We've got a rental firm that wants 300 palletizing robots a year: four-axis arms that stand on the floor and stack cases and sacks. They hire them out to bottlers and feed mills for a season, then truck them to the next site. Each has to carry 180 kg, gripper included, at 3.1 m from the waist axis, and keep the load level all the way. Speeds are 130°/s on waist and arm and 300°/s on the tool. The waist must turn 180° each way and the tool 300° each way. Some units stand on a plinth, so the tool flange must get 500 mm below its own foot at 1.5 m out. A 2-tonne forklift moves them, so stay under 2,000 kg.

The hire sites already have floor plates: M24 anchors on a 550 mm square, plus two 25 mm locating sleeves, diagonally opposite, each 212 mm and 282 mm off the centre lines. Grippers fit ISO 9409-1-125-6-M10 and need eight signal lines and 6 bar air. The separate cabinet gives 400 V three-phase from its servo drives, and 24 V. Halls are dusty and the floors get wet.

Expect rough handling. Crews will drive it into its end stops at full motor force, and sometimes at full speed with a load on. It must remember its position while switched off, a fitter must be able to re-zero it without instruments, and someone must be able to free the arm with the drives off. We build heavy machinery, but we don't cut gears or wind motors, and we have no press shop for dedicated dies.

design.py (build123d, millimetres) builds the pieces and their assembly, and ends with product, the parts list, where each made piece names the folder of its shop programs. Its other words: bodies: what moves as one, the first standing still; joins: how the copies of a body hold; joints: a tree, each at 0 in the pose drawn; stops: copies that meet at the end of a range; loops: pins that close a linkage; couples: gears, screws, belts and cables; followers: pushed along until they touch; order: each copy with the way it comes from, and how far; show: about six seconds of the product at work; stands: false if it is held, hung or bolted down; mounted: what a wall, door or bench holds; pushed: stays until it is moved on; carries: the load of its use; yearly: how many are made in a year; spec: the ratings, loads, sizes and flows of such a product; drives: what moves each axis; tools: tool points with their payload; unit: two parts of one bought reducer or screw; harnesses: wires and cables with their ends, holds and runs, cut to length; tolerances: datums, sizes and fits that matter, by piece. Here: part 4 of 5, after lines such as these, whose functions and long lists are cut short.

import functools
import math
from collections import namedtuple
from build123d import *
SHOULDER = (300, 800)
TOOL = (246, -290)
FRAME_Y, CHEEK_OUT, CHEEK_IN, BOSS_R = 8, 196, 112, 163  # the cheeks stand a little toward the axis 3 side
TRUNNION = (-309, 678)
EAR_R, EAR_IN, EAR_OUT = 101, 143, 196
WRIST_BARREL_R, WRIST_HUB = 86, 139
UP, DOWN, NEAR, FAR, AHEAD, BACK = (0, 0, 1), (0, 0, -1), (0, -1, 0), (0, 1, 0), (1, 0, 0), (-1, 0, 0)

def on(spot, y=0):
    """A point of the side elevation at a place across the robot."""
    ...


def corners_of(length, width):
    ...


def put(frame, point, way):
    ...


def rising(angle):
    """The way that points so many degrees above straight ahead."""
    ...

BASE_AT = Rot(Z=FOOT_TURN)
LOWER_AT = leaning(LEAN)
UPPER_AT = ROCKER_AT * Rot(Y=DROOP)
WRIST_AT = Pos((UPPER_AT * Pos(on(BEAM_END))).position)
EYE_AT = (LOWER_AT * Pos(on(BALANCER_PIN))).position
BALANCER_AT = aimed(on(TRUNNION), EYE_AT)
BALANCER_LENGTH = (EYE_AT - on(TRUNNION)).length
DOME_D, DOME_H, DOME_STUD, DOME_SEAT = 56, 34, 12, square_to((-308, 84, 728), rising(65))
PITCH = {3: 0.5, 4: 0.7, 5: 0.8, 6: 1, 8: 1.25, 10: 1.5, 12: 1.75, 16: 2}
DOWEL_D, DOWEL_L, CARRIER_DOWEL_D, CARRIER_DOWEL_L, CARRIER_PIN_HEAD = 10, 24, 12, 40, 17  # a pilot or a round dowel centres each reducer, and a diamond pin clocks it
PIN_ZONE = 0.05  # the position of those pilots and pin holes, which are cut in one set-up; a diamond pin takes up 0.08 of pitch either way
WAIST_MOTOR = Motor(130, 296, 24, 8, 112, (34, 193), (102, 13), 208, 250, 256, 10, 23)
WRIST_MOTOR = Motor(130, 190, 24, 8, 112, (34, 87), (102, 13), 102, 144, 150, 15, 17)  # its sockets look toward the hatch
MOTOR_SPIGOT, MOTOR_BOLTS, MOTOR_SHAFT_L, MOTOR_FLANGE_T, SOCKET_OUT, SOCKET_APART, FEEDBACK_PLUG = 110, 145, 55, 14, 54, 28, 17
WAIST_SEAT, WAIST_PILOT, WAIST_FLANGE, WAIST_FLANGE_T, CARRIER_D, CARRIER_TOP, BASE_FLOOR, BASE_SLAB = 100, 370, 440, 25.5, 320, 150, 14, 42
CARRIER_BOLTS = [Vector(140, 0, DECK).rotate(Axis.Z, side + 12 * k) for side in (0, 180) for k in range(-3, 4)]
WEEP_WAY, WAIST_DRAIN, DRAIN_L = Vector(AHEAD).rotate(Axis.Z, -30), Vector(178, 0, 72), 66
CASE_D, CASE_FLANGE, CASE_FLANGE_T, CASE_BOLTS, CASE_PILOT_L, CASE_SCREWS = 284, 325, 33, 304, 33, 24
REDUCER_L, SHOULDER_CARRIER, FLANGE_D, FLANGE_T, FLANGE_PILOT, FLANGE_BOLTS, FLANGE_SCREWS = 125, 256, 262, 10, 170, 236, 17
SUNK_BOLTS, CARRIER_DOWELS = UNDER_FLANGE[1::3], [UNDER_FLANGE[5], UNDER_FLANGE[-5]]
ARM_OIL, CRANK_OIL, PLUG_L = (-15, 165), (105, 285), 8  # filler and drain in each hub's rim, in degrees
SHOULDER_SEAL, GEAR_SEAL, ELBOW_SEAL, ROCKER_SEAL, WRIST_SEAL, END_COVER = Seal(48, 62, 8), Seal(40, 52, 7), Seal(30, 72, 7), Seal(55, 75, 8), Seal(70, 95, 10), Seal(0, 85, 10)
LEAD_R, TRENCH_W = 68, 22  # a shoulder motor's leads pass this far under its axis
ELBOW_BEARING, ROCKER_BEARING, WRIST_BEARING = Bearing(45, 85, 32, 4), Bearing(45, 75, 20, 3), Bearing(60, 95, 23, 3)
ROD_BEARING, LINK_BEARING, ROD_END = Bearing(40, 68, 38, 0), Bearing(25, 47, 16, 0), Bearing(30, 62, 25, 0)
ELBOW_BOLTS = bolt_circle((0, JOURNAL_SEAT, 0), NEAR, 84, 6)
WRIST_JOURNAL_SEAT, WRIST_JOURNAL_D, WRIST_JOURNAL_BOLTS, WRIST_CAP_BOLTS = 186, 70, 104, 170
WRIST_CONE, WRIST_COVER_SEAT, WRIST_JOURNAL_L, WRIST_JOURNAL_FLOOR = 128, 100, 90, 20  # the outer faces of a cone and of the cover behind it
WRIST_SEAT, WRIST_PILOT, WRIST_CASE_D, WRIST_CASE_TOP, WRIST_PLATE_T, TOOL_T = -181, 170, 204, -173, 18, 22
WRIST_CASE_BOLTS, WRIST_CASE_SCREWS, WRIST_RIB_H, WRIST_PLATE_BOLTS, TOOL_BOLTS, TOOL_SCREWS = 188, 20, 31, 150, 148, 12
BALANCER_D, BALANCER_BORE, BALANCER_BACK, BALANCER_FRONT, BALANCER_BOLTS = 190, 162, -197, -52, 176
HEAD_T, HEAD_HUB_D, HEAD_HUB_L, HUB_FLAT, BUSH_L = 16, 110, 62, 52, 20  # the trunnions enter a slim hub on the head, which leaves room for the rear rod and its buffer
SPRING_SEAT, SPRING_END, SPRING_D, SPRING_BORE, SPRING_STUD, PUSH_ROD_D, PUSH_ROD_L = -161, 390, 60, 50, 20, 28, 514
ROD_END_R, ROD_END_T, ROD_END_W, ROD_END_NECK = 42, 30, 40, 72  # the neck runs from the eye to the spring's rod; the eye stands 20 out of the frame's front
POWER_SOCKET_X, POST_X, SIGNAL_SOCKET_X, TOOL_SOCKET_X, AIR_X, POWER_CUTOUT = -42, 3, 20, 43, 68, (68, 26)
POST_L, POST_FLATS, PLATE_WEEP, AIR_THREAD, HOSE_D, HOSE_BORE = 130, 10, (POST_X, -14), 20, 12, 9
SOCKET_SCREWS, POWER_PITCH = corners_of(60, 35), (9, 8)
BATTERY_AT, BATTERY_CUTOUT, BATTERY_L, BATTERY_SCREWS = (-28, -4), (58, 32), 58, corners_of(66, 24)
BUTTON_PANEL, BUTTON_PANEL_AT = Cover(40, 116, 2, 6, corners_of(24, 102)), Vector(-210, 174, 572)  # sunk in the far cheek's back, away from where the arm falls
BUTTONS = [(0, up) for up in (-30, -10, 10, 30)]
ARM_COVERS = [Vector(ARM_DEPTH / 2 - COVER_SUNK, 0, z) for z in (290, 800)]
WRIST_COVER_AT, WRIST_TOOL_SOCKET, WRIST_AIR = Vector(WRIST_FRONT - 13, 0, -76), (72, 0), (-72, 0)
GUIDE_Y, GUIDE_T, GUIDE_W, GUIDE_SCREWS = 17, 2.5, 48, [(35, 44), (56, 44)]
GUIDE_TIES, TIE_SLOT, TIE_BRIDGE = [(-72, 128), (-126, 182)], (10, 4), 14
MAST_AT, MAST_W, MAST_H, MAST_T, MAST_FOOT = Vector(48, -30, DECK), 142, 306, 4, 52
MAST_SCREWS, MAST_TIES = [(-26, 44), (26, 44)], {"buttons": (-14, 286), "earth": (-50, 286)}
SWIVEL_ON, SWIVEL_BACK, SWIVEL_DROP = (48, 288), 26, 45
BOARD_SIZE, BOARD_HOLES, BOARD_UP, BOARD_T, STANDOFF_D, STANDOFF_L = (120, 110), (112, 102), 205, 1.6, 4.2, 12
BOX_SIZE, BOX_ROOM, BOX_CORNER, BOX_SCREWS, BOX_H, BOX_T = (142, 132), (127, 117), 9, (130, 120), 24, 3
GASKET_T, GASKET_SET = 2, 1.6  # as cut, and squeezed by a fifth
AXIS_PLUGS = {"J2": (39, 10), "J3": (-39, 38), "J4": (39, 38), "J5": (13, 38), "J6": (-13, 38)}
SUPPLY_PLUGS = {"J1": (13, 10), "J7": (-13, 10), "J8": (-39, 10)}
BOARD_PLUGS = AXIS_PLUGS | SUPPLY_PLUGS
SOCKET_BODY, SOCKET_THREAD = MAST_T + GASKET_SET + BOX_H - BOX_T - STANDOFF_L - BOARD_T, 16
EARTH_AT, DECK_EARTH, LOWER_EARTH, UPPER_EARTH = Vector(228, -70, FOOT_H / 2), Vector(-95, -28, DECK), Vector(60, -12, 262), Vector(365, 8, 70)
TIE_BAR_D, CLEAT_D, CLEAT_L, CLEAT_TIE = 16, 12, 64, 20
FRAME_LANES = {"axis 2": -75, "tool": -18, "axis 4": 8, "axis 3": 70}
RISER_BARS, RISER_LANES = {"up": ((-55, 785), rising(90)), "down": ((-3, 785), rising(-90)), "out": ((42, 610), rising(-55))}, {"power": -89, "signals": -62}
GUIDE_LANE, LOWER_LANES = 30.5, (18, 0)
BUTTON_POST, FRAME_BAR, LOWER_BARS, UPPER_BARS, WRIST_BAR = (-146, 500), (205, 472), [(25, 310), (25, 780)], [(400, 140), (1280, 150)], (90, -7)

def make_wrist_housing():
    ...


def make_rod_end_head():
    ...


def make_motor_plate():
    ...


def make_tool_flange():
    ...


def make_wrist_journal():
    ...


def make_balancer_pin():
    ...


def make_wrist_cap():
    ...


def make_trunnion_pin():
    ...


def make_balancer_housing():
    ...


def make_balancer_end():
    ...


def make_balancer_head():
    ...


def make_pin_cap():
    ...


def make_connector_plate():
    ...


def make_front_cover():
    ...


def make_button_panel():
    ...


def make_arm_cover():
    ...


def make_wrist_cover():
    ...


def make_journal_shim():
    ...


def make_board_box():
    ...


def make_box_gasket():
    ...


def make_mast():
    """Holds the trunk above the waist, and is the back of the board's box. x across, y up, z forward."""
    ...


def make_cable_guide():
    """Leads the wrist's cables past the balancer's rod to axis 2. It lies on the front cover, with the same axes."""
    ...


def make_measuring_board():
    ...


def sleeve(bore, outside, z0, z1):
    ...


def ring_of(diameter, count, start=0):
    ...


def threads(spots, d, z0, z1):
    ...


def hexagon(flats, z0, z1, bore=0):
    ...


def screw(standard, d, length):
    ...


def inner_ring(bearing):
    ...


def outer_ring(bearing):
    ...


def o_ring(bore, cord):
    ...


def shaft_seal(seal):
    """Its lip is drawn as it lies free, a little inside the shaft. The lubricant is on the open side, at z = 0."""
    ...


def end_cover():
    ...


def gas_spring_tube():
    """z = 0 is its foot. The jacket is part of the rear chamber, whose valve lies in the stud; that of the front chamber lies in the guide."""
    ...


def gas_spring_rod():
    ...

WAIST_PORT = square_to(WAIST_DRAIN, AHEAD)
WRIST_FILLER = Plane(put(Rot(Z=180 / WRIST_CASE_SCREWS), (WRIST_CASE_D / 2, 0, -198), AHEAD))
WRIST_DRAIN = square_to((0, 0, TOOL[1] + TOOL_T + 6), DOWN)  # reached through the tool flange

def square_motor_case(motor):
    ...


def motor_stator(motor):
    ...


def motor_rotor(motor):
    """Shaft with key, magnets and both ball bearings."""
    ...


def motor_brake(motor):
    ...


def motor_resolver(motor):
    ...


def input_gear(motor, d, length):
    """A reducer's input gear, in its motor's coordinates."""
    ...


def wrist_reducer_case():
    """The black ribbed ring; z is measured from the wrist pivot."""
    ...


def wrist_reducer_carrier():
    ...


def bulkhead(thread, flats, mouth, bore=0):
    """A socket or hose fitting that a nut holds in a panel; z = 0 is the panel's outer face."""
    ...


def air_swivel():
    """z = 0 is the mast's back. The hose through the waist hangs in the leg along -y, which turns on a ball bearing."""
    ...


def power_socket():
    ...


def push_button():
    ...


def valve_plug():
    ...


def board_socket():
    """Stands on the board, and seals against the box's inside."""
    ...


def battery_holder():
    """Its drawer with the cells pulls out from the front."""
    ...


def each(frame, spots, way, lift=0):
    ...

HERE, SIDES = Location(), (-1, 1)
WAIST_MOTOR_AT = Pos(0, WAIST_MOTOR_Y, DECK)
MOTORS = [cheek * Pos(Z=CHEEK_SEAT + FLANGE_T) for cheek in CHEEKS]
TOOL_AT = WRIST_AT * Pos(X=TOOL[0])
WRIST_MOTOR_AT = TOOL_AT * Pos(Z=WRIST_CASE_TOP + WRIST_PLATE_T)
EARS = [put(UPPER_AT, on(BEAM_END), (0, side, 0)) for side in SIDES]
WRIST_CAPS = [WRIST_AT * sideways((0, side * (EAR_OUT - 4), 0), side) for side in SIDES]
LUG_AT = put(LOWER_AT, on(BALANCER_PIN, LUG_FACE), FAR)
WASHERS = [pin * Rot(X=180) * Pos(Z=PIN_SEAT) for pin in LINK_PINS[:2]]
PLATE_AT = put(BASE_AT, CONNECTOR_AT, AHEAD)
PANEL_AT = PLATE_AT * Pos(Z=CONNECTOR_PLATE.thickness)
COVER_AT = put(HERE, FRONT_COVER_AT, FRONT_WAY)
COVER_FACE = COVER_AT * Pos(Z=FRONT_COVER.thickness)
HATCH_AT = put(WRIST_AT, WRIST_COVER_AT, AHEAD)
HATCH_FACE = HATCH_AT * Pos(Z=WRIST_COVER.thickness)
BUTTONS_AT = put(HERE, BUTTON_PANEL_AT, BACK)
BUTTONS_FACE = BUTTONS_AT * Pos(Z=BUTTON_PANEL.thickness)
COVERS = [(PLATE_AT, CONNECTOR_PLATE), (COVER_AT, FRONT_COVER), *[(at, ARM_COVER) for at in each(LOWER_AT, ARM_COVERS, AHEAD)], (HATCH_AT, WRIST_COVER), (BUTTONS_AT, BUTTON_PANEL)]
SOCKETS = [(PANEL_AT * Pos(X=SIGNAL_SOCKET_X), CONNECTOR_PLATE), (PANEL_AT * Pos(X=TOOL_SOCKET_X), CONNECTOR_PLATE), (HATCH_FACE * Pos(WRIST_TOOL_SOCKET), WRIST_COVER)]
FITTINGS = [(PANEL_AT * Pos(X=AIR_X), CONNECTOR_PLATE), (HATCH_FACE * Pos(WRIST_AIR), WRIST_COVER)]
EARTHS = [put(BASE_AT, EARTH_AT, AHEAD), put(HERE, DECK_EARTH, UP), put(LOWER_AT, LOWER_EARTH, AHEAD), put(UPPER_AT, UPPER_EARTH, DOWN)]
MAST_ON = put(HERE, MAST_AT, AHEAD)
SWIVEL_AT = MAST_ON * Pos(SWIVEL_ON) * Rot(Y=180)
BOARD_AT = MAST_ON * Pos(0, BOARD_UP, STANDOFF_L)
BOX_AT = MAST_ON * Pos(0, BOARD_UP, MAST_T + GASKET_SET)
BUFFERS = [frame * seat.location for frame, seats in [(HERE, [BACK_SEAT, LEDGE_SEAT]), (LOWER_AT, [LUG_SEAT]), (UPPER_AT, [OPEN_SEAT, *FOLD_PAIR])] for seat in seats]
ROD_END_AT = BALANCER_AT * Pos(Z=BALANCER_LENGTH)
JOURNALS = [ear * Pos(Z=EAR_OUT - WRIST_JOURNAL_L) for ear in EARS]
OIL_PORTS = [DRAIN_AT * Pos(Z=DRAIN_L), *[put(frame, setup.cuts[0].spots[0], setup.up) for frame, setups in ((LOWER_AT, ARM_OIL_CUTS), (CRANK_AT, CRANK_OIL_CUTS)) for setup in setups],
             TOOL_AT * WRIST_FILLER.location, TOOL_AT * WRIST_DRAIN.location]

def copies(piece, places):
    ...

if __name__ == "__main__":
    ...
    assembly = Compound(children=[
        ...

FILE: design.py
        WASHERS[0] * make_pin_cap(),  # Pin cap-1
        WRIST_AT * make_wrist_housing(),  # Wrist housing-1
        *copies(outer_ring(WRIST_BEARING), [ear * Pos(Z=WRIST_CONE - WRIST_BEARING.width) for ear in EARS]),  # Wrist bearing cup
        *copies(inner_ring(WRIST_BEARING), [ear * Pos(Z=WRIST_CONE - WRIST_BEARING.width) for ear in EARS]),  # Wrist bearing cone
        *copies(make_journal_shim(), [ear * Pos(Z=WRIST_JOURNAL_SEAT) for ear in EARS]),  # Journal shim
        *copies(end_cover(), [ear * Pos(Z=WRIST_COVER_SEAT - END_COVER.width) for ear in EARS]),  # End cover
        *copies(shaft_seal(WRIST_SEAL), [ear * Pos(Z=WRIST_HUB - WRIST_SEAL.width) for ear in EARS]),  # Wrist seal
        *copies(make_wrist_journal(), JOURNALS),  # Wrist journal
        *copies(screw("ISO10642", 8, 25), each(UPPER_AT, ELBOW_BOLTS, NEAR, 10) + [at for ear in EARS for at in each(ear, ring_of(WRIST_JOURNAL_BOLTS, 6), UP, EAR_OUT)]),  # Journal screw
        *copies(make_wrist_cap(), WRIST_CAPS),  # Wrist cap
        *copies(screw("ISO4762", 6, 14), [at for cap in WRIST_CAPS for at in each(cap, ring_of(WRIST_CAP_BOLTS, 3, 90), UP, 8)]),  # Cap screw
        TOOL_AT * wrist_reducer_case(),  # Wrist reducer case-1
        TOOL_AT * wrist_reducer_carrier(),  # Wrist reducer carrier-1
        TOOL_AT * Pos(Z=WRIST_SEAT + 4) * o_ring(WRIST_PILOT - 5, 3),  # Wrist O-ring-1
        *copies(screw("ISO4762", 8, 70), each(TOOL_AT, ring_of(WRIST_CASE_BOLTS, WRIST_CASE_SCREWS), DOWN, -TOOL[1] - TOOL_T - 2 - WRIST_RIB_H)),  # Wrist case screw
        TOOL_AT * Pos(Z=WRIST_CASE_TOP - 4) * make_motor_plate(),  # Motor plate-1
        *copies(screw("ISO4762", 8, 20), each(WRIST_MOTOR_AT, ring_of(WRIST_PLATE_BOLTS, 4), UP, -9)),  # Motor plate screw
        WRIST_MOTOR_AT * square_motor_case(WRIST_MOTOR),  # Wrist motor case-1
        WRIST_MOTOR_AT * motor_stator(WRIST_MOTOR),  # Wrist motor stator-1
        WRIST_MOTOR_AT * motor_rotor(WRIST_MOTOR),  # Wrist motor rotor-1
        WRIST_MOTOR_AT * motor_brake(WRIST_MOTOR),  # Wrist motor brake-1
        WRIST_MOTOR_AT * motor_resolver(WRIST_MOTOR),  # Wrist motor resolver-1
        WRIST_MOTOR_AT * input_gear(WRIST_MOTOR, 40, 90),  # Wrist input gear-1
        *copies(screw("ISO4762", 8, 30), [at for motor in (WAIST_MOTOR_AT, WRIST_MOTOR_AT) for at in each(motor, ring_of(MOTOR_BOLTS, 4, 45), UP, MOTOR_FLANGE_T)]),  # Motor screw
        *copies(screw("ISO4762", 8, 30), [put(motor, (0, 0, -MOTOR_SHAFT_L - 14), DOWN) for motor in (WAIST_MOTOR_AT, *MOTORS, WRIST_MOTOR_AT)]),  # Gear screw
        TOOL_AT * Pos(Z=TOOL[1]) * make_tool_flange(),  # Tool flange-1
        *copies(screw("ISO4762", 8, 25), each(TOOL_AT, ring_of(TOOL_BOLTS, TOOL_SCREWS, 15), DOWN, -TOOL[1] - 9)),  # Tool flange screw
        BALANCER_AT * Pos(Z=BALANCER_BACK) * make_balancer_housing(),  # Balancer housing-1
        BALANCER_AT * Pos(Z=BALANCER_BACK - 4) * make_balancer_end(),  # Balancer end-1
        put(BALANCER_AT, (0, 0, BALANCER_BACK + 2), DOWN) * valve_plug(),  # Valve plug-1
        BALANCER_AT * Pos(Z=BALANCER_FRONT - 4) * make_balancer_head(),  # Balancer head-1
        *copies(screw("ISO4762", 6, 20), each(BALANCER_AT, ring_of(BALANCER_BOLTS, 8, 22.5), UP, BALANCER_FRONT + HEAD_T - 7)),  # Balancer screw
        BALANCER_AT * Pos(Z=SPRING_SEAT) * gas_spring_tube(),  # Gas spring tube-1
        BALANCER_AT * Pos(Z=BALANCER_LENGTH - ROD_END_NECK - PUSH_ROD_L) * gas_spring_rod(),  # Gas spring rod-1
        ROD_END_AT * make_rod_end_head(),  # Rod end head-1
        LUG_AT * outer_ring(ROD_END),  # Rod end outer ring-1
        LUG_AT * inner_ring(ROD_END),  # Rod end inner ring-1
        LUG_AT * Pos(Z=ROD_END.width + 3) * Rot(X=180) * make_balancer_pin(),  # Balancer pin-1
        LUG_AT * Pos(Z=ROD_END.width - 7) * screw("ISO4762", 10, 90),  # Balancer pin screw-1
        *copies(sleeve(30.04, 34, 0, BUSH_L), [put(HERE, on(TRUNNION, side * (HUB_FLAT - BUSH_L)), (0, side, 0)) for side in SIDES]),  # Trunnion bush
        *copies(make_trunnion_pin(), [put(HERE, on(TRUNNION, side * 119), (0, -side, 0)) for side in SIDES]),  # Trunnion pin
        *copies(sleeve(6.4, 11, 0, 0.7), [stud * Pos(Z=0.8) for stud in EARTHS]),  # Earth lock washer
        *copies(screw("ISO4762", 6, 12), [stud * Pos(Z=1.5) for stud in EARTHS]),  # Earth screw
        PLATE_AT * make_connector_plate(),  # Connector plate-1
        COVER_AT * make_front_cover(),  # Front cover-1
        *copies(make_arm_cover(), each(LOWER_AT, ARM_COVERS, AHEAD)),  # Arm cover
        HATCH_AT * make_wrist_cover(),  # Wrist cover-1
        *copies(screw("ISO7380", 5, 12), [at * Pos(*spot, cover.thickness) for at, cover in COVERS for spot in cover.screws]),  # Cover screw
        PANEL_AT * Pos(X=POWER_SOCKET_X) * power_socket(),  # Power socket-1
        *copies(screw("ISO4762", 3, 6), [PANEL_AT * Pos(POWER_SOCKET_X + x, y, 3) for x, y in SOCKET_SCREWS]),  # Socket screw
        PLATE_AT * Pos(X=POST_X) * Rot(Z=30) * hexagon(POST_FLATS, -POST_L, 0, 5),  # Tie post-1
        PANEL_AT * Pos(X=POST_X) * screw("ISO7380", 5, 16),  # Post screw-1
        *copies(bulkhead(16, 19, 12), [at * Rot(Z=30) for at, _ in SOCKETS]),  # Signal socket
        *copies(hexagon(19, 0, 4, 16), [at * Pos(Z=-cover.thickness - 4) * Rot(Z=30) for at, cover in SOCKETS]),  # Socket nut
        *copies(bulkhead(AIR_THREAD, 24, HOSE_D + 4, HOSE_BORE - 1), [at * Rot(Z=30) for at, _ in FITTINGS]),  # Air fitting
        *copies(hexagon(24, 0, 4, AIR_THREAD), [*[at * Pos(Z=-cover.thickness - 4) * Rot(Z=30) for at, cover in FITTINGS], SWIVEL_AT * Pos(Z=-MAST_T - 4)]),  # Fitting nut
        SWIVEL_AT * air_swivel(),  # Air swivel-1
        BUTTONS_AT * make_button_panel(),  # Button panel-1
        *copies(push_button(), [BUTTONS_FACE * Pos(spot) for spot in BUTTONS]),  # Brake button
        *copies(hexagon(10, 0, 2, 7), [BUTTONS_FACE * Pos(spot) for spot in BUTTONS]),  # Button nut
        COVER_FACE * Pos(BATTERY_AT) * battery_holder(),  # Battery holder-1
        *copies(screw("ISO4762", 3, 8), [COVER_FACE * Pos(BATTERY_AT) * Pos(*spot, 3) for spot in BATTERY_SCREWS]),  # Holder screw
        COVER_FACE * make_cable_guide(),  # Cable guide-1
        *copies(screw("ISO7380", 5, 16), [COVER_FACE * Pos(*spot, GUIDE_T) for spot in GUIDE_SCREWS]),  # Guide screw
        MAST_ON * make_mast(),  # Mast-1
        *copies(screw("ISO4762", 6, 16), [Pos(MAST_AT + Vector(out, x, MAST_T)) for x, out in MAST_SCREWS]),  # Mast screw
        BOARD_AT * make_measuring_board(),  # Measuring board-1
        *copies(sleeve(3, STANDOFF_D, 0, STANDOFF_L), [BOARD_AT * Pos(*spot, -STANDOFF_L) for spot in corners_of(*BOARD_HOLES)]),  # Standoff
        *copies(screw("ISO4762", 3, 8), [BOARD_AT * Pos(*spot, BOARD_T) for spot in corners_of(*BOARD_HOLES)]),  # Board screw
        *copies(board_socket(), [BOARD_AT * Pos(*spot, BOARD_T) for spot in AXIS_PLUGS.values()]),  # Axis socket
        *copies(board_socket(), [BOARD_AT * Pos(*spot, BOARD_T) for spot in SUPPLY_PLUGS.values()]),  # Supply socket
        BOX_AT * Pos(Z=-(GASKET_T + GASKET_SET) / 2) * make_box_gasket(),  # Box gasket-1
        BOX_AT * make_board_box(),  # Board box-1
        *copies(hexagon(15, 0, 3, 12), [BOX_AT * Pos(*spot, BOX_H) for spot in BOARD_PLUGS.values()]),  # Box nut
        *copies(screw("ISO7380", 5, 16), [put(MAST_ON, (x, BOARD_UP + y, 0), DOWN) for x, y in corners_of(*BOX_SCREWS)]),  # Box screw
    ])


# ---------------------------------------------------------------- wiring
# The cabinet holds the four servo drives, the contactors that the stop button opens, and both 24 V supplies; its cables end at the connector plate.
# 3 x 400 V from each drive, with its own earth core, on the power socket's pins 1 to 16. At rated torque: 14 A to axis 1 (2.5 mm2),
# 23 A to axes 2 and 3 (4 mm2, rated for 180 C, and M23 plugs of 28 A; 57 A for the moment of the peak), 8 A to axis 4 (1 mm2).
# 24 V 4 A for the brakes, 0.8 A each: BRK is switched with the contactors, and +24VB, for the release buttons (J6), by a key; pins 17 to 19 to J7, then a diode and a 1.1 A fuse for each of J2 to J5.
# Earth: the socket's own terminal goes to the base, and pin 20 goes to studs on the waist ring and both arms. The wrist is earthed through its motor.
# 24 V 0.2 A for the measuring board, with its RS-485 pair: signal socket 1 to J1; without it, 7.2 V from the battery (J8). The board drives and reads each resolver and thermistor
# through J2 to J5, over screened twisted pairs; the drives trip on a hot winding. All plugs in the frame are sealed, and the screens end on their shells.
# Eight signal cores and compressed air (1200 Nl/min for 1 bar of loss) run through to the wrist, for the gripper.
# The waist's cables twist over 750 mm, by 245 degrees a metre; the thickest bears 300. The hose doesn't twist: it ends in a swivel.
# The trunk through the arms is plugged at both ends, behind the front cover and behind the wrist's hatch, and is changed as one piece.
def point(frame, *spot):
    return list((frame * Pos(*spot)).position)


def heading(frame, way):
    return list(((frame * Pos(way)).position - frame.position).normalized())


def end(copy, by, frame, at, out, row=AHEAD, **more):
    return {"on": copy, "by": by, "at": point(frame, *at), "out": heading(frame, out), "row": heading(frame, row), **more}


def tie(copy, frame, at, along):
    return {"tie": copy, "at": point(frame, *at), "along": heading(frame, along)}


def board_plug(ref):
    name, plugs, poles = ("Axis", AXIS_PLUGS, 12) if ref in AXIS_PLUGS else ("Supply", SUPPLY_PLUGS, 4)
    return end(f"{name} socket-{list(plugs).index(ref) + 1}", f"M12 {poles}", BOARD_AT, (*plugs[ref], BOARD_T + SOCKET_BODY + SOCKET_THREAD), UP, **CODED)

def motor_plug(copy, frame, motor, side):
    """For the power (-1) or the feedback (1)."""
    kind = f"M{motor.power_plug} 4" if side < 0 else f"M{FEEDBACK_PLUG} 10"
    return end(copy, kind, frame * Rot(Z=motor.sockets), (SOCKET_OUT, side * SOCKET_APART / 2, motor.cap_from + 20), AHEAD, FAR)


MOTOR_AMPS, MOTOR_WIRES = {1: 14, 2: 23, 3: 23, 4: 8}, {1: 2.5, 2: 4, 3: 4, 4: 1}


def motor_cores(axis):
    return [*[(f"{phase}{axis}", colour, MOTOR_AMPS[axis]) for phase, colour in zip("UVW", ("brown", "black", "grey"))], ("PE", "green-yellow", 0)]


def phases(axis, start, finish, first, jacket):
    return [[net, f"{start}.{first + k}", f"{finish}.{1 + k}", f"{MOTOR_WIRES[axis]} mm2 {colour} {jacket} flex 600 V", load] for k, (net, colour, load) in enumerate(motor_cores(axis))]


COLOURS = ["white", "brown", "green", "yellow", "grey", "pink", "blue", "red", "black", "violet"]


def cores(nets, amps):
    return [[net, str(pin), str(pin), colour, 0.8 if net.startswith(("BR", "0VB")) else amps] for pin, (net, colour) in enumerate(zip(nets, COLOURS), 1)]


def feedback_nets(axis):
    return [f"BR{axis}", "0VB", "EXCP", "EXCN", f"SINP{axis}", f"SINN{axis}", f"COSP{axis}", f"COSN{axis}", f"PTC{axis}", "GND"]


def feedback(axis, start="board", finish="motor"):
    return {"kind": "10x0.14 screened robot cable 600 V, twisted pairs", "from": start, "to": finish, "cores": cores(feedback_nets(axis), 0.05)}


def bar_tie(lane, bundle):
    """Under the frame's bar."""
    return tie("Frame-1", HERE, (FRAME_BAR[0] + CLEAT_TIE, FRAME_LANES[lane], FRAME_BAR[1] - (TIE_BAR_D + bundle) / 2), AHEAD)


def mast_tie(name, bundle):
    return tie("Mast-1", HERE, MAST_AT + Vector(-bundle / 2, *MAST_TIES[name]), UP)


def post_tie(side, bundle):
    """The post comes out with the connector plate, on the slack of the runs through the waist."""
    return tie("Tie post-1", PLATE_AT, (POST_X + side * (POST_FLATS + bundle) / 2, 3, 8 - POST_L), DOWN) | ON_PLATE


def riser_ties(lane, bundle):
    return {name: tie("Frame-1", HERE, on(bar, RISER_LANES[lane]) + way * along * CLEAT_TIE + way.rotate(Axis.Y, -90) * (TIE_BAR_D + bundle) / 2, way)
            for (name, (bar, way)), along in zip(RISER_BARS.items(), (1, -1, -1))}


def through_waist(x, y, side):
    """From the tie post up the cable tube."""
    return [point(BASE_AT, 80, 45 * side, 30), point(BASE_AT, 10, 28 * side, 36), [x, y, 110], [x, y, 240]]


def power_pins(first, last):
    spots = {str(k + 1): Vector(POWER_SOCKET_X + POWER_PITCH[0] * (3 - k // 3), POWER_PITCH[1] * (k % 3 - 1), -14) for k in range(first - 1, last)}
    return end("Power socket-1", "ferrule", PANEL_AT, sum(spots.values(), Vector()) / len(spots), DOWN, pins={pin: point(PANEL_AT, *spot) for pin, spot in spots.items()}, **ON_PLATE)


def inline_plug(lane, out, mate):
    """One of a pair that is tied on the frame's bar."""
    kind, d = INLINE_PLUGS[lane]
    return {"by": kind, "body": "frame", "at": [INLINE_X, FRAME_LANES[lane], FRAME_BAR[1] + (TIE_BAR_D + d) / 2], "out": [out, 0, 0], "row": list(FAR), "mates": mate, "keyed": "by the length of its leads"}


def tool_cable(start, finish):
    return {"kind": "8x0.14 screened robot cable 600 V", "from": start, "to": finish, "cores": cores([f"TOOL{k}" for k in range(1, 9)], 0.5)}


def hose(start, finish):
    return {"kind": f"PU hose {HOSE_D}x{HOSE_BORE}", "d": HOSE_D, "from": start, "to": finish}


def shoulder_leads(k, side):
    """A shoulder motor's two leads go down the cheek's trench: the power to an inline plug, the screened feedback to the board."""
    axis, wall = k + 1, FRAME_Y + side * 176
    y, late = FRAME_LANES[f"axis {axis}"], {"fitted_in_place": True}  # the crimped contacts go into their plugs after threading
    lead = lambda off: end(f"Shoulder motor shield-{k}", "lead", MOTORS[k - 1], (-side * off, -LEAD_R, 0), DOWN, pitch=0.5)
    trench = lambda off: [[SHOULDER[0] + off, wall, 690], [SHOULDER[0] + off, wall, 610], [SHOULDER[0] + off, FRAME_Y + side * 125, 545 - 2 * off]]
    return [{"name": f"Axis {axis} leads", "after": "@motor 3", "ends": {"motor": lead(-4.5), "plug": inline_plug(f"axis {axis}", 1, f"Motor power.axis{axis}") | late},
             "runs": [{"via": ["motor", 335 + 10 * side, *trench(-4.5), [272, y, 512], "plug"], "cover": "braid"}], "wires": phases(axis, "motor", "plug", 1, "PTFE")},
            {"name": f"Axis {axis} feedback", "after": "@motor 3", "ends": {"motor": lead(5.5), "board": board_plug(f"J{axis + 1}") | late}, "holds": {"bar": bar_tie(f"axis {axis}", 6)},
             "runs": [["motor", 378 + 8 * side, *trench(5.5), [272, y, 485], "bar", 113 + 13 * side, "board"]], "cables": [feedback(axis)]}]


INLINE_X, OFF_BAR = 184, (TIE_BAR_D + 20) / 2
INLINE_PLUGS = {"axis 2": ("M23 4", 29), "axis 3": ("M23 4", 29), "axis 4": ("M17 5", 22), "tool": ("M12 8", 16)}
ON_PLATE = {"after": "Post screw-1"}  # the waist's harnesses are put on the connector plate at the bench; their free ends go up through the reducer as the plate goes on
CODED = {"keyed": "by a coloured and numbered coding ring"}
MOTOR_POWER = {
    "name": "Motor power", "after": "@connector plate",
    "ends": {"power": power_pins(1, 20), "board": board_plug("J7"), "axis1": motor_plug("Waist motor case-1", WAIST_MOTOR_AT, WAIST_MOTOR, -1),
             **{f"axis{k}": inline_plug(f"axis {k}", -1, f"Axis {k} leads.plug") for k in (2, 3)}, "axis4": inline_plug("axis 4", -1, "Trunk.power"),
             "earth": end("Earth screw-2", "ring M6", HERE, DECK_EARTH, (1, -0.6, 0), UP)},
    "holds": {"post": post_tie(-1, 22), **riser_ties("power", 22), "mast": mast_tie("earth", 5)},
    "runs": [["power", 116, "post"], {"via": ["post", 950, *through_waist(0, -17, -0.6), "up", 145, [-29, -89, 850], "down", 185, "out"], "cover": "braid"},
             *[{"via": ["out", *way], "cover": "ties"} for way in ([175, [80, -80, 540], "axis2"], [295, [120, -60, 560], [170, -45, 480], "board"], [230, [90, -50, 560], [90, 0, 510], "axis4"],
                                                                   [160, [66, -89, 570], [42, -82, 530], "mast", 365, [20, -75, 300], [-45, -55, 222], "earth"])],
             *[{"via": ["out", *way], "cover": "ties", "dressed": True} for way in (  # bent down under the crank's sweep
                 [384, [70, -75, 585], [72, -30, 520], [84, -5, 478], [100, 40, 470], [150, 80, 468], [165, 105, 472], [152, 122, 484], "axis1"],
                 [298, [78, -78, 585], [84, -36, 520], [98, -8, 476], [92, 40, 480], [88, 62, 492], [102, 70, 494], "axis3"])]],
    "wires": [*[wire for axis in MOTOR_WIRES for wire in phases(axis, "power", f"axis{axis}", 4 * axis - 3, "silicone")],
              *[[net, f"power.{17 + k}", f"board.{1 + k}", f"0.75 mm2 {colour} PTFE flex 600 V", 3.2] for k, (net, colour) in enumerate([("+24VB", "red"), ("BRK", "orange"), ("0VB", "blue")])],
              ["PE", "power.20", "earth.1", "4 mm2 green-yellow PTFE flex"], ["PE", "earth.1", "axis4.5", "1 mm2 green-yellow PTFE flex"]]}
WAIST_SIGNALS = {
    "name": "Waist signals", "after": "@connector plate",
    "ends": {"link": end("Signal socket-1", "M12 8", PANEL_AT, (SIGNAL_SOCKET_X, 0, -12), DOWN, **ON_PLATE, **CODED), "board": board_plug("J1"),
             "tool_in": end("Signal socket-2", "M12 8", PANEL_AT, (TOOL_SOCKET_X, 0, -12), DOWN, **ON_PLATE, **CODED), "tool": inline_plug("tool", -1, "Trunk.tool_in")},
    "holds": {"post": post_tie(1, 12), **riser_ties("signals", 12)},
    "runs": [["link", 74, "post"], ["tool_in", 82, "post"], {"via": ["post", 945, *through_waist(-12, 10, 0.4), "up", 135, [-29, -62, 845], "down", 185, "out"], "cover": "braid"},
             ["out", 305, [125, -45, 560], [175, -33, 480], "board"], ["out", 195, [95, -35, 540], "tool"]],
    "cables": [{"kind": "4x0.25 screened robot cable 600 V, twisted pairs", "from": "link", "to": "board", "cores": cores(["+24V", "GND", "A", "B"], 0.2)}, tool_cable("tool_in", "tool")]}
WAIST_AIR = {
    "name": "Waist air", "after": "@connector plate",
    "ends": {"inlet": end("Air fitting-1", "fitting", PANEL_AT, (AIR_X, 0, -12), DOWN, **ON_PLATE), "swivel": end("Air swivel-1", "fitting", SWIVEL_AT, (0, -SWIVEL_DROP, SWIVEL_BACK), NEAR)},
    "runs": [["inlet", 690, *through_waist(14, 12, 1.2), "swivel"]], "cables": [hose("inlet", "swivel")]}
TRUNK = {
    "name": "Trunk", "after": "Lock screw-2",
    "ends": {
        "power": inline_plug("axis 4", 1, "Motor power.axis4"), "tool_in": inline_plug("tool", 1, "Waist signals.tool"), "feedback": board_plug("J5"),
        "air_in": end("Air swivel-1", "fitting", SWIVEL_AT, (0, 0, -12), DOWN),
        "lower_earth": end("Earth screw-3", "ring M6", LOWER_AT, LOWER_EARTH, UP, AHEAD), "upper_earth": end("Earth screw-4", "ring M6", UPPER_AT, UPPER_EARTH, AHEAD, DOWN),
        **{name: motor_plug("Wrist motor case-1", WRIST_MOTOR_AT, WRIST_MOTOR, side) for name, side in (("axis4", -1), ("resolver", 1))},
        "tool": end("Signal socket-3", "M12 8", HATCH_FACE, (*WRIST_TOOL_SOCKET, -12), DOWN),
        "air": end("Air fitting-2", "fitting", HATCH_FACE, (*WRIST_AIR, -12), DOWN)},
    "holds": {
        "bar": bar_tie("tool", 6), "joined": {"at": [298, GUIDE_LANE, 562], "along": list(rising(60))},
        **{f"guide{k}": tie("Cable guide-1", COVER_FACE, (GUIDE_LANE, up, out), (0, 1, -1)) for k, (out, up) in enumerate(GUIDE_TIES, 1)},
        **{f"lower{k}": tie("Lower arm-1", LOWER_AT, (x + OFF_BAR, y, z + (-1)**k * CLEAT_TIE), UP) for k, ((x, z), y) in enumerate(zip(LOWER_BARS, LOWER_LANES), 1)},
        **{f"upper{k}": tie("Upper arm-1", UPPER_AT, (x + (-1)**k * CLEAT_TIE, 0, z - OFF_BAR), AHEAD) for k, (x, z) in enumerate(UPPER_BARS, 1)},
        "wrist": tie("Wrist housing-1", WRIST_AT, (WRIST_BAR[0] - CLEAT_TIE, 0, WRIST_BAR[1] + OFF_BAR), AHEAD)},
    "runs": [
        ["air_in", 258, [200, GUIDE_LANE, 503], "joined"], ["feedback", 100, "bar", 155, [275, 10, 490], "joined"], ["power", 104, "joined"], ["tool_in", 124, "joined"],
        {"via": ["joined", 104, "guide1", 77, "guide2", 410, "lower1", 511, "lower2", 785, point(UPPER_AT, -38, 0, -30), point(UPPER_AT, 0, 0, 75), point(UPPER_AT, 170, 0, 135), "upper1",
                 919, "upper2", 380, "wrist"], "cover": "braid"},
        ["lower1", 165, point(LOWER_AT, 40, 0, 350), "lower_earth"], ["upper1", 180, point(UPPER_AT, 440, 15, 100), "upper_earth"],
        ["wrist", 445, point(WRIST_AT, 200, 70, 50), point(WRIST_AT, 320, 100, 60), point(WRIST_AT, 385, 50, 35), "axis4"],
        ["wrist", 425, point(WRIST_AT, 200, 80, 20), point(WRIST_AT, 320, 120, 20), point(WRIST_AT, 375, 80, 15), "resolver"],
        *[["wrist", length, point(WRIST_AT, 165, 70 * side, -10), point(WRIST_AT, 260, 110 * side, -60), name] for name, side, length in (("tool", 1, 360), ("air", -1, 400))]],
    "wires": [["PE", "power.5", "lower_earth.1", "1 mm2 green-yellow flex"], ["PE", "lower_earth.1", "upper_earth.1", "1 mm2 green-yellow flex"]],
    "cables": [{"kind": "4x1 screened robot cable 600 V", "from": "power", "to": "axis4", "cores": [[net, str(k), str(k), colour, amps] for k, (net, colour, amps) in enumerate(motor_cores(4), 1)]},
               feedback(4, "feedback", "resolver"), tool_cable("tool_in", "tool"), hose("air_in", "air")]}
HARNESSES = [
    {"name": "Base earth", "after": "Earth screw-1",
     "ends": {"stud": end("Earth screw-1", "ring M6", BASE_AT, EARTH_AT + Vector(2, 0), FAR, AHEAD), "socket": power_pins(21, 21)},
     "runs": [["stud", 130, point(BASE_AT, 205, -45, 18), point(BASE_AT, 225, -50, 38), "socket"]], "wires": [["PE", "stud.1", "socket.21", "4 mm2 green-yellow PTFE flex"]]},
    {"name": "Axis 1 feedback", "after": "Earth screw-2",
     "ends": {"board": board_plug("J2"), "motor": motor_plug("Waist motor case-1", WAIST_MOTOR_AT, WAIST_MOTOR, 1)},
     "runs": [["board", 235, [175, 50, 430], [160, 135, 465], "motor"]], "cables": [feedback(1)]},
    *shoulder_leads(1, -1), *shoulder_leads(2, 1), MOTOR_POWER, WAIST_SIGNALS, WAIST_AIR, TRUNK,
    {"name": "Battery", "after": "Lock screw-2", "ends": {"board": board_plug("J8"), "holder": end("Battery holder-1", "lead", COVER_FACE, (*BATTERY_AT, -BATTERY_L), DOWN, pitch=1)},
     "runs": [["board", 270, [215, -55, 430], [240, -40, 520], "holder"]], "cables": [{"kind": "2x0.25 cable", "from": "holder", "to": "board", "cores": cores(["CELL", "GND"], 0.15)}]},
    {"name": "Brake buttons", "after": "Earth screw-2",
     "ends": {"board": board_plug("J6"), **{f"button{k}": end(f"Brake button-{k}", "solder", BUTTONS_FACE, (*at, -19), DOWN, pitch=4) for k, at in enumerate(BUTTONS, 1)}},
     "holds": {"mast": mast_tie("buttons", 6), "post": tie("Frame-1", HERE, (BUTTON_POST[0] - CLEAT_D / 2 - 3, 120, BUTTON_POST[1]), FAR)},
     "runs": [{"via": ["board", 220, [155, -50, 480], [80, -46, 538], "mast", 330, [0, -44, 530], [-140, 50, 490], "post"], "cover": "braid"},
              *[["post", 180 - 10 * k, [-172, 168, 520], f"button{k}"] for k in (1, 2, 3, 4)]],
     "wires": [[net, f"board.{2 * k - 2 + pin}", f"button{k}.{pin}", f"AWG24 {colour}", 0.8] for k in (1, 2, 3, 4) for pin, net, colour in ((1, "+24VB", "red"), (2, f"FEED{k}", COLOURS[k]))]}]


# ---------------------------------------------------------------- the product
def some(name, first, last=None):
    """Copies 1 to first, or first to last."""
    return [f"{name}-{k}" for k in (range(first, last + 1) if last else range(1, first + 1))]


def nth(k, *names):
    return [f"{name}-{k}" for name in names]


def placed(*features):
    """Round features, each a point on its axis and a diameter, that are held to a close position."""
    return {"features": [{"at": list(Vector(at)), "d": d, "position": PIN_ZONE} for at, d in features]}


def hub_fits(face, pilot_d, pin_z):
    """The pilot and the pin hole between a hub and its reducer's case."""
    return placed((point(face, 0, 0, -3), pilot_d), (point(face, CASE_BOLTS / 2, 0, pin_z), DOWEL_D))


def made(material, finish, *names, **more):
    return {name: {"folder": name.lower().replace(" ", "_"), "material": material, "finish": finish, **more} for name in names}


def unit(bought, finish="steel", **grams):
    return {name.replace("_", " "): {"bought": bought, "material": "steel", "finish": finish, "grams": mass} for name, mass in grams.items()}


def step(names, way, travel):
    return {"put": [names] if isinstance(names, str) else names, "from": list(Vector(way)), "travel": travel}


def winding(names, *moves):
    """A step of several straight moves, from the place outward."""
    return {"put": [names] if isinstance(names, str) else names, "path": [list(move) for move in moves]}


def group(name, first, *steps):
    return {"group": name, "steps": [{"put": [first] if isinstance(first, str) else first}, *steps]}


def hinge(name, parent, child, at, axis=FAR, **more):
    return {"name": name, "type": "hinge", "on": parent, "moves": child, "at": list(at), "axis": list(axis), **more}


def motor_parts(name, k=1):
    return nth(k, *[f"{name} motor {part}" for part in ("case", "stator", "brake", "resolver", *(("shield", "cover") if name == "Shoulder" else ()))])


def pin_set(k):
    return nth(k, "Link pin", "Link spacer", "Link bearing inner ring", "Pin washer", "Lock screw")


def stud_set(k):
    return [*nth(k, "Link stud", "Stud screw"), *nth(k + 2, "Link spacer", "Link bearing inner ring")]


def buffer_set(first, last):
    return some("Buffer", first, last) + some("Buffer screw", 2 * first - 1, 2 * last)


def earth_set(k):
    return nth(k, "Earth lock washer", "Earth screw")


def thread(d, pitch, z0, z1, male=False):
    return [{"male": male, "d": d, "pitch": pitch, "from": [0, 0, z0], "to": [0, 0, z1]}]


def plug_thread(mouth):
    return [{"male": False, "d": 10, "pitch": 1, "from": list(mouth.origin), "to": list(mouth.offset(-PLUG_L - 2).origin)}]


PAINT, DARK, LIGHT = "#aaa3a0 paint", "#333333 paint", "#c9cbd0 paint"
PUSH = (EYE_AT - on(TRUNNION)).normalized()
PLATE_WAY, ARM_FRONT = Plane(PLATE_AT).z_dir, Plane(LOWER_AT).x_dir
PIECES = {
    **made("ductile iron", PAINT, "Base", "Waist ring", "Frame", "Lower arm", "Crank", "Rear rod", "Upper arm"),
    **made("aluminium A356", PAINT, "Rocker", "Wrist housing"),
    **made("structural steel S355", PAINT, "Lower link", "Upper link", "Balancer housing", "Balancer end", "Balancer head", "Rod end head"),
    **made("structural steel S355", "zinc steel", "Stop ring", "Stop shoe"),
    **made("steel C45", "zinc steel", "Motor flange"),
    **made("steel C45", "#e3dc00 paint", "Tool flange"),
    **made("steel C45", "zinc steel", "Pin washer", "Journal washer", "Thrust washer", "Link spacer"),
    **made("alloy steel 42CrMo4", "steel", "Rocker journal", "Elbow journal", "Wrist journal", "Crank pin", "Tail shaft", "Elbow spacer", "Link pin", "Balancer pin", "Trunnion pin"),
    **made("aluminium 6061-T6", DARK, "Wrist cap", "Tail cap"),
    **made("aluminium 6061-T6", PAINT, "Rocker cap", "Port cap", "Port plug", "Tail plug", "Pin cap"),
    **made("aluminium 6061-T6", "aluminium", "Motor plate", "Board box"),
    **made("acetal (POM)", "white plastic", "Cable tube"),
    **made("rubber NBR", "black rubber", "Box gasket", "Stop buffer"),
    **made("mild steel S235", PAINT, "Connector plate", "Front cover", "Arm cover", "Wrist cover", "Button panel"),
    **made("mild steel S235", "zinc steel", "Mast", "Cable guide"),
    **made("FR4", "green", "Measuring board"),
    **made("alloy steel 42CrMo4", "steel", "Link stud", "Stop dog"),
    **made("stainless steel 304", "steel", "Journal shim", "Rocker shim"),
    **unit("hollow cycloidal reducer, RV-320C class, 200:1, 3136 N m, with main bearings and seals", Waist_reducer_case=27000, Waist_reducer_carrier=52000, Waist_input_gear=700),
    **unit("cycloidal reducer, RV-500N class, 193:1, 4900 N m, with main bearings and seals, oil-filled", Shoulder_reducer_case=19000, Shoulder_reducer_carrier=38000, Shoulder_input_gear=1700),
    **unit("cycloidal reducer, RV-100N class, 81:1, 1000 N m, with main bearings and seals, oil-filled", Wrist_reducer_case=7000, Wrist_reducer_carrier=8000, Wrist_input_gear=600),
    **unit("AC servo motor 400 V 6 kW, 19.1 N m at 3000 rpm, up to 4500 rpm, 1.4 N m/A, with 24 V brake, resolver and thermistor",
           Waist_motor_case=4900, Waist_motor_stator=7200, Waist_motor_rotor=5200, Waist_motor_brake=1400, Waist_motor_resolver=200),
    **unit("AC servo motor 400 V 8 kW, 32 N m at 2400 rpm, up to 4300 rpm, 1.4 N m/A, with 24 V brake of 60 N m, resolver, thermistor and leads", LIGHT,
           Shoulder_motor_shield=3200, Shoulder_motor_case=3200, Shoulder_motor_cover=600, Shoulder_motor_stator=10800, Shoulder_motor_rotor=8100, Shoulder_motor_brake=1400, Shoulder_motor_resolver=200),
    **unit("AC servo motor 400 V 3.6 kW, 11.5 N m at 3000 rpm, up to 4300 rpm, 1.4 N m/A, with 24 V brake, resolver and thermistor",
           Wrist_motor_case=3400, Wrist_motor_stator=3000, Wrist_motor_rotor=2600, Wrist_motor_brake=1400, Wrist_motor_resolver=200),
    **unit("two-chamber nitrogen gas spring for robot balancers, bore 50, rod 28, stroke 340, pulls 20 to pushes 30 kN, with filling valves", Gas_spring_tube=9300, Gas_spring_rod=2700),
    **unit("tapered roller bearing 33209, 45 x 85 x 32", Elbow_bearing_cup=280, Elbow_bearing_cone=510),
    **unit("tapered roller bearing 32009 X, 45 x 75 x 20", Rocker_bearing_cup=110, Rocker_bearing_cone=230),
    **unit("tapered roller bearing 32012 X, 60 x 95 x 23", Wrist_bearing_cup=190, Wrist_bearing_cone=400),
    **unit("sealed double-row cylindrical roller bearing SL04 5008 PP, 40 x 68 x 38", Rod_bearing_outer_ring=220, Rod_bearing_inner_ring=330),
    **unit("double-row ball bearing 3005-2RS, 25 x 47 x 16", Link_bearing_outer_ring=55, Link_bearing_inner_ring=55),
    **unit("sealed spherical roller bearing BS2-2206-2RS, 30 x 62 x 25, with grease groove", Rod_end_outer_ring=150, Rod_end_inner_ring=190),
    **{name: {"bought": size} for name, size in {
        "Waist case screw": "ISO4762 M12x30", "Waist ring screw": "ISO4762 M16x90", "Frame screw": "ISO4762 M12x35", "Hub screw": "ISO4762 M10x40", "Cheek screw": "ISO4762 M12x55",
        "Shoulder motor screw": "ISO4762 M10x45", "Stud screw": "ISO4762 M10x60", "Motor screw": "ISO4762 M8x30", "Gear screw": "ISO4762 M8x30", "Motor plate screw": "ISO4762 M8x20", "Tool flange screw": "ISO4762 M8x25",
        "Wrist case screw": "ISO4762 M8x70", "Cap screw": "ISO4762 M6x14", "Balancer screw": "ISO4762 M6x20", "Mast screw": "ISO4762 M6x16", "Board screw": "ISO4762 M3x8", "Earth screw": "ISO4762 M6x12",
        "Lock screw": "ISO10642 M12x30", "Journal screw": "ISO10642 M8x25", "Cover screw": "ISO7380 M5x12", "Guide screw": "ISO7380 M5x16", "Oil plug": "ISO4762 M10x12",
        "Carrier screw": "ISO4762 M12x30", "Keeper screw": "ISO4762 M6x12", "Socket screw": "ISO4762 M3x6", "Input O-ring": "ORING 78x3", "Oil way O-ring": "ORING 14x3",
        "Dowel": "ISO2338 10x24", "Tie rod": "ROD M16x300", "Tie rod nut": "ISO4032 M16", "Tie rod lock nut": "ISO4035 M16", "Standoff": "STANDOFF M3x12",
        "Tail screw": "ISO4762 M12x120", "Post screw": "ISO7380 M5x16", "Box screw": "ISO7380 M5x16", "Holder screw": "ISO4762 M3x8", "Carrier dowel": "ISO2338 12x40",
        "Dog screw": "ISO4762 M8x45", "Buffer screw": "ISO4762 M6x14", "Balancer pin screw": "ISO4762 M10x90",
        "Waist O-ring": "ORING 365x3", "Shoulder O-ring": "ORING 279x3", "Wrist O-ring": "ORING 165x3"}.items()},
    "Diamond pin": {"bought": "diamond locating pin 10 x 24, hardened, shank p6, head f6", "material": "steel", "finish": "steel", "grams": 12},
    "Carrier diamond pin": {"bought": "diamond locating pin 12 x 40, hardened, shank p6, head f6", "material": "steel", "finish": "steel", "grams": 29},
    "Earth lock washer": {"bought": "serrated lock washer DIN 6798 A 6.4", "material": "spring steel", "finish": "zinc steel", "grams": 0.4},
    "Keeper washer": {"bought": "wide washer ISO 7093, 6.4 x 18 x 1.6", "material": "steel", "finish": "zinc steel", "grams": 2.8},
    "Oil plug washer": {"bought": "copper washer DIN 7603 A, 10 x 16 x 1.5", "material": "copper", "finish": "copper", "grams": 1.5},
    **{name: {"bought": f"radial shaft seal DIN 3760 A, {seal.shaft} x {seal.outside} x {seal.width}", "material": "rubber FKM", "finish": "black rubber", "grams": grams} for name, seal, grams in [
        ("Gear shaft seal", GEAR_SEAL, 10), ("Shoulder shaft seal", SHOULDER_SEAL, 15), ("Elbow seal", ELBOW_SEAL, 35), ("Rocker seal", ROCKER_SEAL, 25), ("Wrist seal", WRIST_SEAL, 45)]},
    "End cover": {"bought": "sealing end cover EC 85 x 10", "material": "rubber NBR", "finish": "black rubber", "grams": 60},
    "Sealing disc": {"bought": "Nilos ring 33209 AV", "material": "steel", "finish": "zinc steel", "grams": 11},
    "Grease nipple": {"bought": "funnel grease nipple DIN 3405 A, M6 x 1", "material": "steel", "finish": "zinc steel", "grams": 2, "threads": thread(6, 1, 0, -6, True)},
    "Taper plug": {"bought": "taper plug DIN 906, M10 x 1", "material": "steel", "finish": "zinc steel", "grams": 4, "threads": thread(10, 1, 0, -PLUG_L, True)},
    "Drain pipe": {"bought": "extension nipple M10 x 1, male and female, 66 long", "material": "steel", "finish": "zinc steel", "grams": 65,
                   "threads": thread(10, 1, 0, -PLUG_L, True) + thread(10, 1, DRAIN_L, DRAIN_L - PLUG_L - 2)},
    "Buffer": {"bought": "polyurethane stop buffer 80 x 50 x 25 on a steel plate, 95 Shore A, 100 kN, 0.5 kJ", "material": "rubber", "finish": "black rubber", "grams": 240},
    "Rod buffer": {"bought": "domed polyurethane stop buffer 56 x 34, 95 Shore A, 40 kN, with M8 stud", "material": "rubber", "finish": "black rubber", "grams": 130,
                   "threads": thread(8, PITCH[8], 0, -DOME_STUD, True)},
    "Rod circlip": {"bought": "circlip DIN 472 68 x 2.5", "material": "spring steel", "finish": "blackened steel", "grams": 16, "flexible": True},
    **{f"{name} circlip": {"bought": "circlip DIN 472 47 x 1.75", "material": "spring steel", "finish": "blackened steel", "grams": 6, "flexible": True} for name in ("Link", "Crank")},
    "Trunnion bush": {"bought": "wrapped plain bush 30 x 34 x 20, PTFE on bronze", "material": "bronze", "finish": "bronze", "grams": 32},
    "Valve plug": {"bought": "screw plug with collar, M16", "material": "steel", "finish": "zinc steel", "grams": 40, "threads": thread(16, PITCH[16], 0, -12, True)},
    "Tie post": {"bought": "hexagon spacer M5 x 130, tapped at both ends", "material": "steel", "finish": "zinc steel", "grams": 72, "threads": thread(5, PITCH[5], 0, -16)},
    **{f"{name} socket": {"bought": f"sealed board socket M12, A-coded, {poles} poles and two screen legs, for a panel", "material": "brass", "finish": "nickel", "grams": 14,
                          "threads": thread(12, 1, SOCKET_BODY, SOCKET_BODY + SOCKET_THREAD, True)} for name, poles in (("Axis", 12), ("Supply", 4))},
    "Box nut": {"bought": "panel nut M12 x 1", "material": "brass", "finish": "nickel", "grams": 2, "threads": thread(12, 1, 0, 3)},
    "Battery holder": {"bought": "sealed panel battery holder with drawer, lead and two primary cells ER26500, 7.2 V 8.5 Ah", "material": "PA6-GF30", "finish": "dark grey plastic", "grams": 150},
    "Power socket": {"bought": "flanged panel socket, 20 poles and earth terminal, 500 V 40 A", "material": "PA6-GF30", "finish": "dark grey plastic", "grams": 130},
    "Signal socket": {"bought": "panel feed-through socket M12, 8 poles, plugged from both sides, M16 x 1.5", "material": "brass", "finish": "nickel", "grams": 22, "threads": thread(16, 1.5, 0, -12, True)},
    "Socket nut": {"bought": "panel nut M16 x 1.5", "material": "brass", "finish": "nickel", "grams": 4, "threads": thread(16, 1.5, 0, 4)},
    "Air fitting": {"bought": "push-in bulkhead fitting for 12 mm hose, M20 x 1", "material": "brass", "finish": "nickel", "grams": 40, "threads": thread(AIR_THREAD, 1, 0, -12, True)},
    "Air swivel": {"bought": "rotary push-in elbow fitting with ball bearing, for 12 mm hose, M20 x 1 bulkhead", "material": "brass", "finish": "nickel", "grams": 120,
                   "threads": thread(AIR_THREAD, 1, 0, -12, True)},
    "Brake button": {"bought": "sealed push button, 1 make contact, 30 V 3 A, M7 x 0.75", "material": "brass", "finish": "nickel", "grams": 5, "threads": thread(7, 0.75, 3, -BUTTON_PANEL.thickness, True)},
    "Button nut": {"bought": "panel nut M7 x 0.75", "material": "brass", "finish": "nickel", "grams": 1, "threads": thread(7, 0.75, 0, 2)},
    "Fitting nut": {"bought": "panel nut M20 x 1", "material": "brass", "finish": "nickel", "grams": 6, "threads": thread(AIR_THREAD, 1, 0, 4)},
}
for name, finish in {"Shoulder motor case": "#1c1c1c paint", "Waist motor case": "#1c1c1c paint", "Wrist motor case": "#1c1c1c paint", "Wrist reducer case": "#0c0c0c paint", "Shoulder reducer case": PAINT,
                     "Waist motor stator": "copper", "Shoulder motor stator": "copper", "Wrist motor stator": "copper", "Lock screw": "zinc steel", "Cheek screw": "zinc steel",
                     "Cap screw": "blackened steel", "Tool flange screw": "blackened steel"}.items():
    PIECES[name]["finish"] = finish
for name, tapped in {
        "Waist reducer case": plug_thread(WAIST_PORT),
        "Gas spring tube": thread(16, PITCH[16], 0, -SPRING_STUD, True),
        "Gas spring rod": thread(16, PITCH[16], PUSH_ROD_L, PUSH_ROD_L + SPRING_STUD, True),
        "Waist reducer carrier": threads(CARRIER_BOLTS, 16, CARRIER_TOP, CARRIER_TOP - 36),
        "Shoulder reducer carrier": threads(ring_of(FLANGE_BOLTS, FLANGE_SCREWS, 90) + SUNK_BOLTS, 12, REDUCER_L - CASE_PILOT_L, REDUCER_L - CASE_PILOT_L - 26),
        "Shoulder motor shield": threads(ring_of(MOTOR_BOLTS, 4, 45), 10, 0, 20),
        "Wrist reducer case": threads(ring_of(WRIST_PLATE_BOLTS, 4), 8, WRIST_CASE_TOP, WRIST_CASE_TOP - 15) + plug_thread(WRIST_FILLER),
        "Wrist reducer carrier": threads(ring_of(TOOL_BOLTS, TOOL_SCREWS, 15), 8, TOOL[1] + TOOL_T, TOOL[1] + TOOL_T + 16) + plug_thread(WRIST_DRAIN),
        "Elbow journal": thread(16, PITCH[16], 116, 84),
        **{f"{motor} motor rotor": thread(8, PITCH[8], -MOTOR_SHAFT_L, 20 - MOTOR_SHAFT_L) for motor in ("Waist", "Shoulder", "Wrist")}}.items():
    PIECES[name]["threads"] = tapped

BOARD_SOCKETS = some("Axis socket", len(AXIS_PLUGS)) + some("Supply socket", len(SUPPLY_PLUGS))
BODIES = {
    "base": ["Base-1"],
    "stop slider": [*some("Stop shoe", 2), "Stop buffer-1"],
    "frame": [*nth(1, "Frame", "Waist ring", "Waist reducer carrier", "Cable tube", "Port cap", "Port plug", "Dowel", "Front cover", "Cable guide", "Mast", "Measuring board"),
              *motor_parts("Waist"), *motor_parts("Shoulder", 1), *motor_parts("Shoulder", 2), *pin_set(1), *some("Waist ring screw", 14), *some("Oil plug", 2), *some("Frame screw", 12),
              *some("Motor screw", 4), *some("Shoulder reducer carrier", 2), *some("Motor flange", 2), *some("Cheek screw", 2 * FLANGE_SCREWS), *some("Shoulder motor screw", 8),
              *some("Carrier screw", 2 * len(SUNK_BOLTS)), *some("Input O-ring", 3), *some("Oil way O-ring", 2), *some("Oil plug washer", 2), *some("Shoulder shaft seal", 2),
              *nth(1, "Gear shaft seal", "Keeper washer", "Keeper screw", "Stop dog", "Dog screw", "Pin cap", "Button panel", "Battery holder", "Board box", "Box gasket"), *earth_set(2),
              "Diamond pin-3", *some("Carrier dowel", 2), *some("Carrier diamond pin", 2), *buffer_set(1, 2), "Rod buffer-1", "Air swivel-1", "Fitting nut-3",
              *some("Holder screw", 4), *some("Cover screw", 21, 24), *BOARD_SOCKETS, *some("Box nut", len(BOARD_PLUGS)), *some("Box screw", 4),
              *some("Trunnion pin", 2), *some("Cover screw", 5, 8), *some("Brake button", 4), *some("Button nut", 4), *some("Guide screw", 2), *some("Mast screw", 2), *some("Standoff", 4), *some("Board screw", 4)],
    "waist rotor": nth(1, "Waist motor rotor", "Waist input gear", "Gear screw"),
    "axis 2 rotor": [*nth(1, "Shoulder motor rotor", "Shoulder input gear"), "Gear screw-2"],
    "axis 3 rotor": [*nth(2, "Shoulder motor rotor", "Shoulder input gear"), "Gear screw-3"],
    "lower arm": [*nth(1, "Lower arm", "Shoulder reducer case", "Shoulder O-ring", "Balancer pin", "Balancer pin screw", "Rod end inner ring"), "Diamond pin-1", *some("Hub screw", CASE_SCREWS),
                  *some("Elbow bearing cup", 2), *some("Arm cover", 2), *some("Cover screw", 9, 16), *earth_set(3), *some("Elbow seal", 2), *some("Grease nipple", 2), *some("Taper plug", 2, 3), *buffer_set(3, 3)],
    "crank": [*nth(1, "Crank", "Crank pin", "Crank circlip", "Thrust washer", "Rod bearing inner ring"), *nth(2, "Shoulder reducer case", "Shoulder O-ring"), "Diamond pin-2",
              *some("Hub screw", CASE_SCREWS + 1, 2 * CASE_SCREWS), *some("Taper plug", 4, 5)],
    "upper arm": [*nth(1, "Upper arm", "Rocker journal", "Elbow journal", "Tie rod", "Journal washer", "Tie rod nut", "Tie rod lock nut", "Tail shaft", "Tail screw", "Elbow spacer", "Rocker shim"),
                  *nth(2, "Rod bearing inner ring", "Thrust washer"), "Tail plug-1", *some("Sealing disc", 2), *buffer_set(4, 6), *some("Grease nipple", 4, 5),
                  *some("Elbow bearing cone", 2), *some("Rocker bearing cone", 2), *some("Wrist bearing cone", 2), *some("Tail cap", 2),
                  *some("Wrist journal", 2), *some("Journal shim", 2), *some("Journal screw", 18), *some("Wrist cap", 2), *some("Cap screw", 6), *earth_set(4)],
    "rear rod": ["Rear rod-1", *some("Rod bearing outer ring", 2), *some("Rod circlip", 2)],
    "rocker": ["Rocker-1", "Rocker cap-1", "Rocker seal-1", "Grease nipple-3", *some("Rocker bearing cup", 2), *pin_set(2), *stud_set(1)],
    "lower link": ["Lower link-1", *some("Link bearing outer ring", 2), *some("Link circlip", 2)],
    "upper link": ["Upper link-1", *some("Link bearing outer ring", 3, 4), *some("Link circlip", 3, 4)],
    "wrist": [*nth(1, "Wrist housing", "Wrist reducer case", "Wrist O-ring", "Motor plate", "Wrist cover"), *motor_parts("Wrist"), *stud_set(2), *some("Wrist bearing cup", 2),
              *some("Wrist case screw", WRIST_CASE_SCREWS), *some("Motor plate screw", 4), *some("Motor screw", 5, 8), *some("Cover screw", 17, 20),
              *nth(3, "Signal socket", "Socket nut"), *nth(2, "Air fitting", "Fitting nut", "Gear shaft seal"), "Input O-ring-4", *some("Wrist seal", 2), *some("End cover", 2), "Taper plug-6"],
    "wrist rotor": [*nth(1, "Wrist motor rotor", "Wrist input gear"), "Gear screw-4"],
    "flange": ["Tool flange-1", "Wrist reducer carrier-1", "Taper plug-7", *some("Tool flange screw", TOOL_SCREWS)],
    "balancer": [*nth(1, "Balancer housing", "Balancer end", "Valve plug", "Balancer head", "Gas spring tube"), *some("Balancer screw", 8), *some("Trunnion bush", 2)],
    "push rod": [*nth(1, "Gas spring rod", "Rod end head", "Rod end outer ring"), "Grease nipple-6"],
}

PRESSED = [("Cable tube-1", "Waist ring-1"), ("Dowel-1", "Waist ring-1"), ("Diamond pin-1", "Lower arm-1"), ("Diamond pin-2", "Crank-1"), ("Port cap-1", "Frame-1"), ("Port plug-1", "Frame-1"),
           ("Rocker cap-1", "Rocker-1"), ("Crank pin-1", "Crank-1"), ("Diamond pin-3", "Waist reducer carrier-1"), ("Tail plug-1", "Upper arm-1"),
           ("Elbow journal-1", "Upper arm-1"), ("Rocker seal-1", "Rocker-1"), ("Pin cap-1", "Pin washer-1"), ("Balancer pin-1", "Lower arm-1"), ("Rod end outer ring-1", "Rod end head-1"),
           ("Gear shaft seal-1", "Waist ring-1"), ("Gear shaft seal-2", "Motor plate-1"), *zip(some("Shoulder shaft seal", 2), some("Motor flange", 2)),
           ("Rocker bearing cone-1", "Rocker journal-1"),
           *[(copy, host) for name, count, host in [("Elbow bearing cup", 2, "Lower arm-1"), ("Rocker bearing cup", 2, "Rocker-1"),
                                                    ("Wrist bearing cup", 2, "Wrist housing-1"), ("Tail cap", 2, "Upper arm-1"), ("Trunnion pin", 2, "Frame-1"),
                                                    ("Carrier dowel", 2, "Frame-1"), ("Carrier diamond pin", 2, "Frame-1"), ("Elbow seal", 2, "Lower arm-1"), ("Wrist seal", 2, "Wrist housing-1"), ("End cover", 2, "Wrist housing-1"),
                                                    ("Rod bearing outer ring", 2, "Rear rod-1"), ("Trunnion bush", 2, "Balancer head-1"), ("Standoff", 4, "Mast-1")] for copy in some(name, count)]]


def screwed_in(name, places, *numbers):
    """A step for each of these copies, along its own axis."""
    return [step(f"{name}-{k}", Plane(places[k - 1]).z_dir, 30) for k in numbers]


def buffer_steps(*numbers):
    return [step(names, Plane(BUFFERS[k - 1]).z_dir, 40) for k in numbers for names in (f"Buffer-{k}", some("Buffer screw", 2 * k - 1, 2 * k))]


def motor_steps(name, k, screw_k, way):
    """A motor with its input gear; way is where its shaft points."""
    return [motor_parts(name, k) + [f"{name} motor rotor-{k}"], step(f"{name} input gear-{k}", way, 60), step(f"Gear screw-{screw_k}", way, 130)]

def shoulder_steps(k, way):
    hub = [step(f"Diamond pin-{k}", way, 30), step(f"@reducer {k + 1}", way, 60), step(some("Hub screw", CASE_SCREWS * (k - 1) + 1, CASE_SCREWS * k), way, 120),
           *screwed_in("Taper plug", OIL_PORTS, 2 * k, 2 * k + 1)]
    aside = [group(f"reducer {k + 1}", nth(k, "Shoulder reducer case", "Shoulder reducer carrier"), step(f"Shoulder O-ring-{k}", -Vector(way), 40)),
             group(f"flange {k + 1}", f"Motor flange-{k}", step(f"Shoulder shaft seal-{k}", -Vector(way), 20), step(f"Input O-ring-{k + 1}", -Vector(way), 20)),
             group(f"motor {k + 1}", *motor_steps("Shoulder", k, k + 1, -Vector(way)), step(f"@flange {k + 1}", -Vector(way), 170), step(some("Shoulder motor screw", 4 * k - 3, 4 * k), -Vector(way), 170))]
    sunk = step(some("Carrier screw", len(SUNK_BOLTS) * (k - 1) + 1, len(SUNK_BOLTS) * k), way, 60)
    return aside, hub, [step(nth(k, "Carrier dowel", "Carrier diamond pin"), way, 60), sunk, step(f"@motor {k + 1}", way, 170), step(some("Cheek screw", FLANGE_SCREWS * (k - 1) + 1, FLANGE_SCREWS * k), way, 270)]


def link_steps(a, b):
    """Bearings, circlips and spacers go into both eyes of a link."""
    return [*[step(nth(k, "Link bearing outer ring", "Link bearing inner ring"), FAR, 40) for k in (a, b)], step(some("Link circlip", a, b), FAR, 20), step(some("Link spacer", a, b), NEAR, 20)]


AXIS_2, AXIS_3 = shoulder_steps(1, NEAR), shoulder_steps(2, FAR)
OUT = list(zip((1, 2), (NEAR, FAR)))
ORDER = [
    {"put": ["Base-1"]},
    group("waist reducer", ["Waist reducer case-1", "Waist reducer carrier-1"], step("Diamond pin-3", UP, 40), step("Waist O-ring-1", DOWN, 60)),  # the pin is pressed with the carrier on an anvil
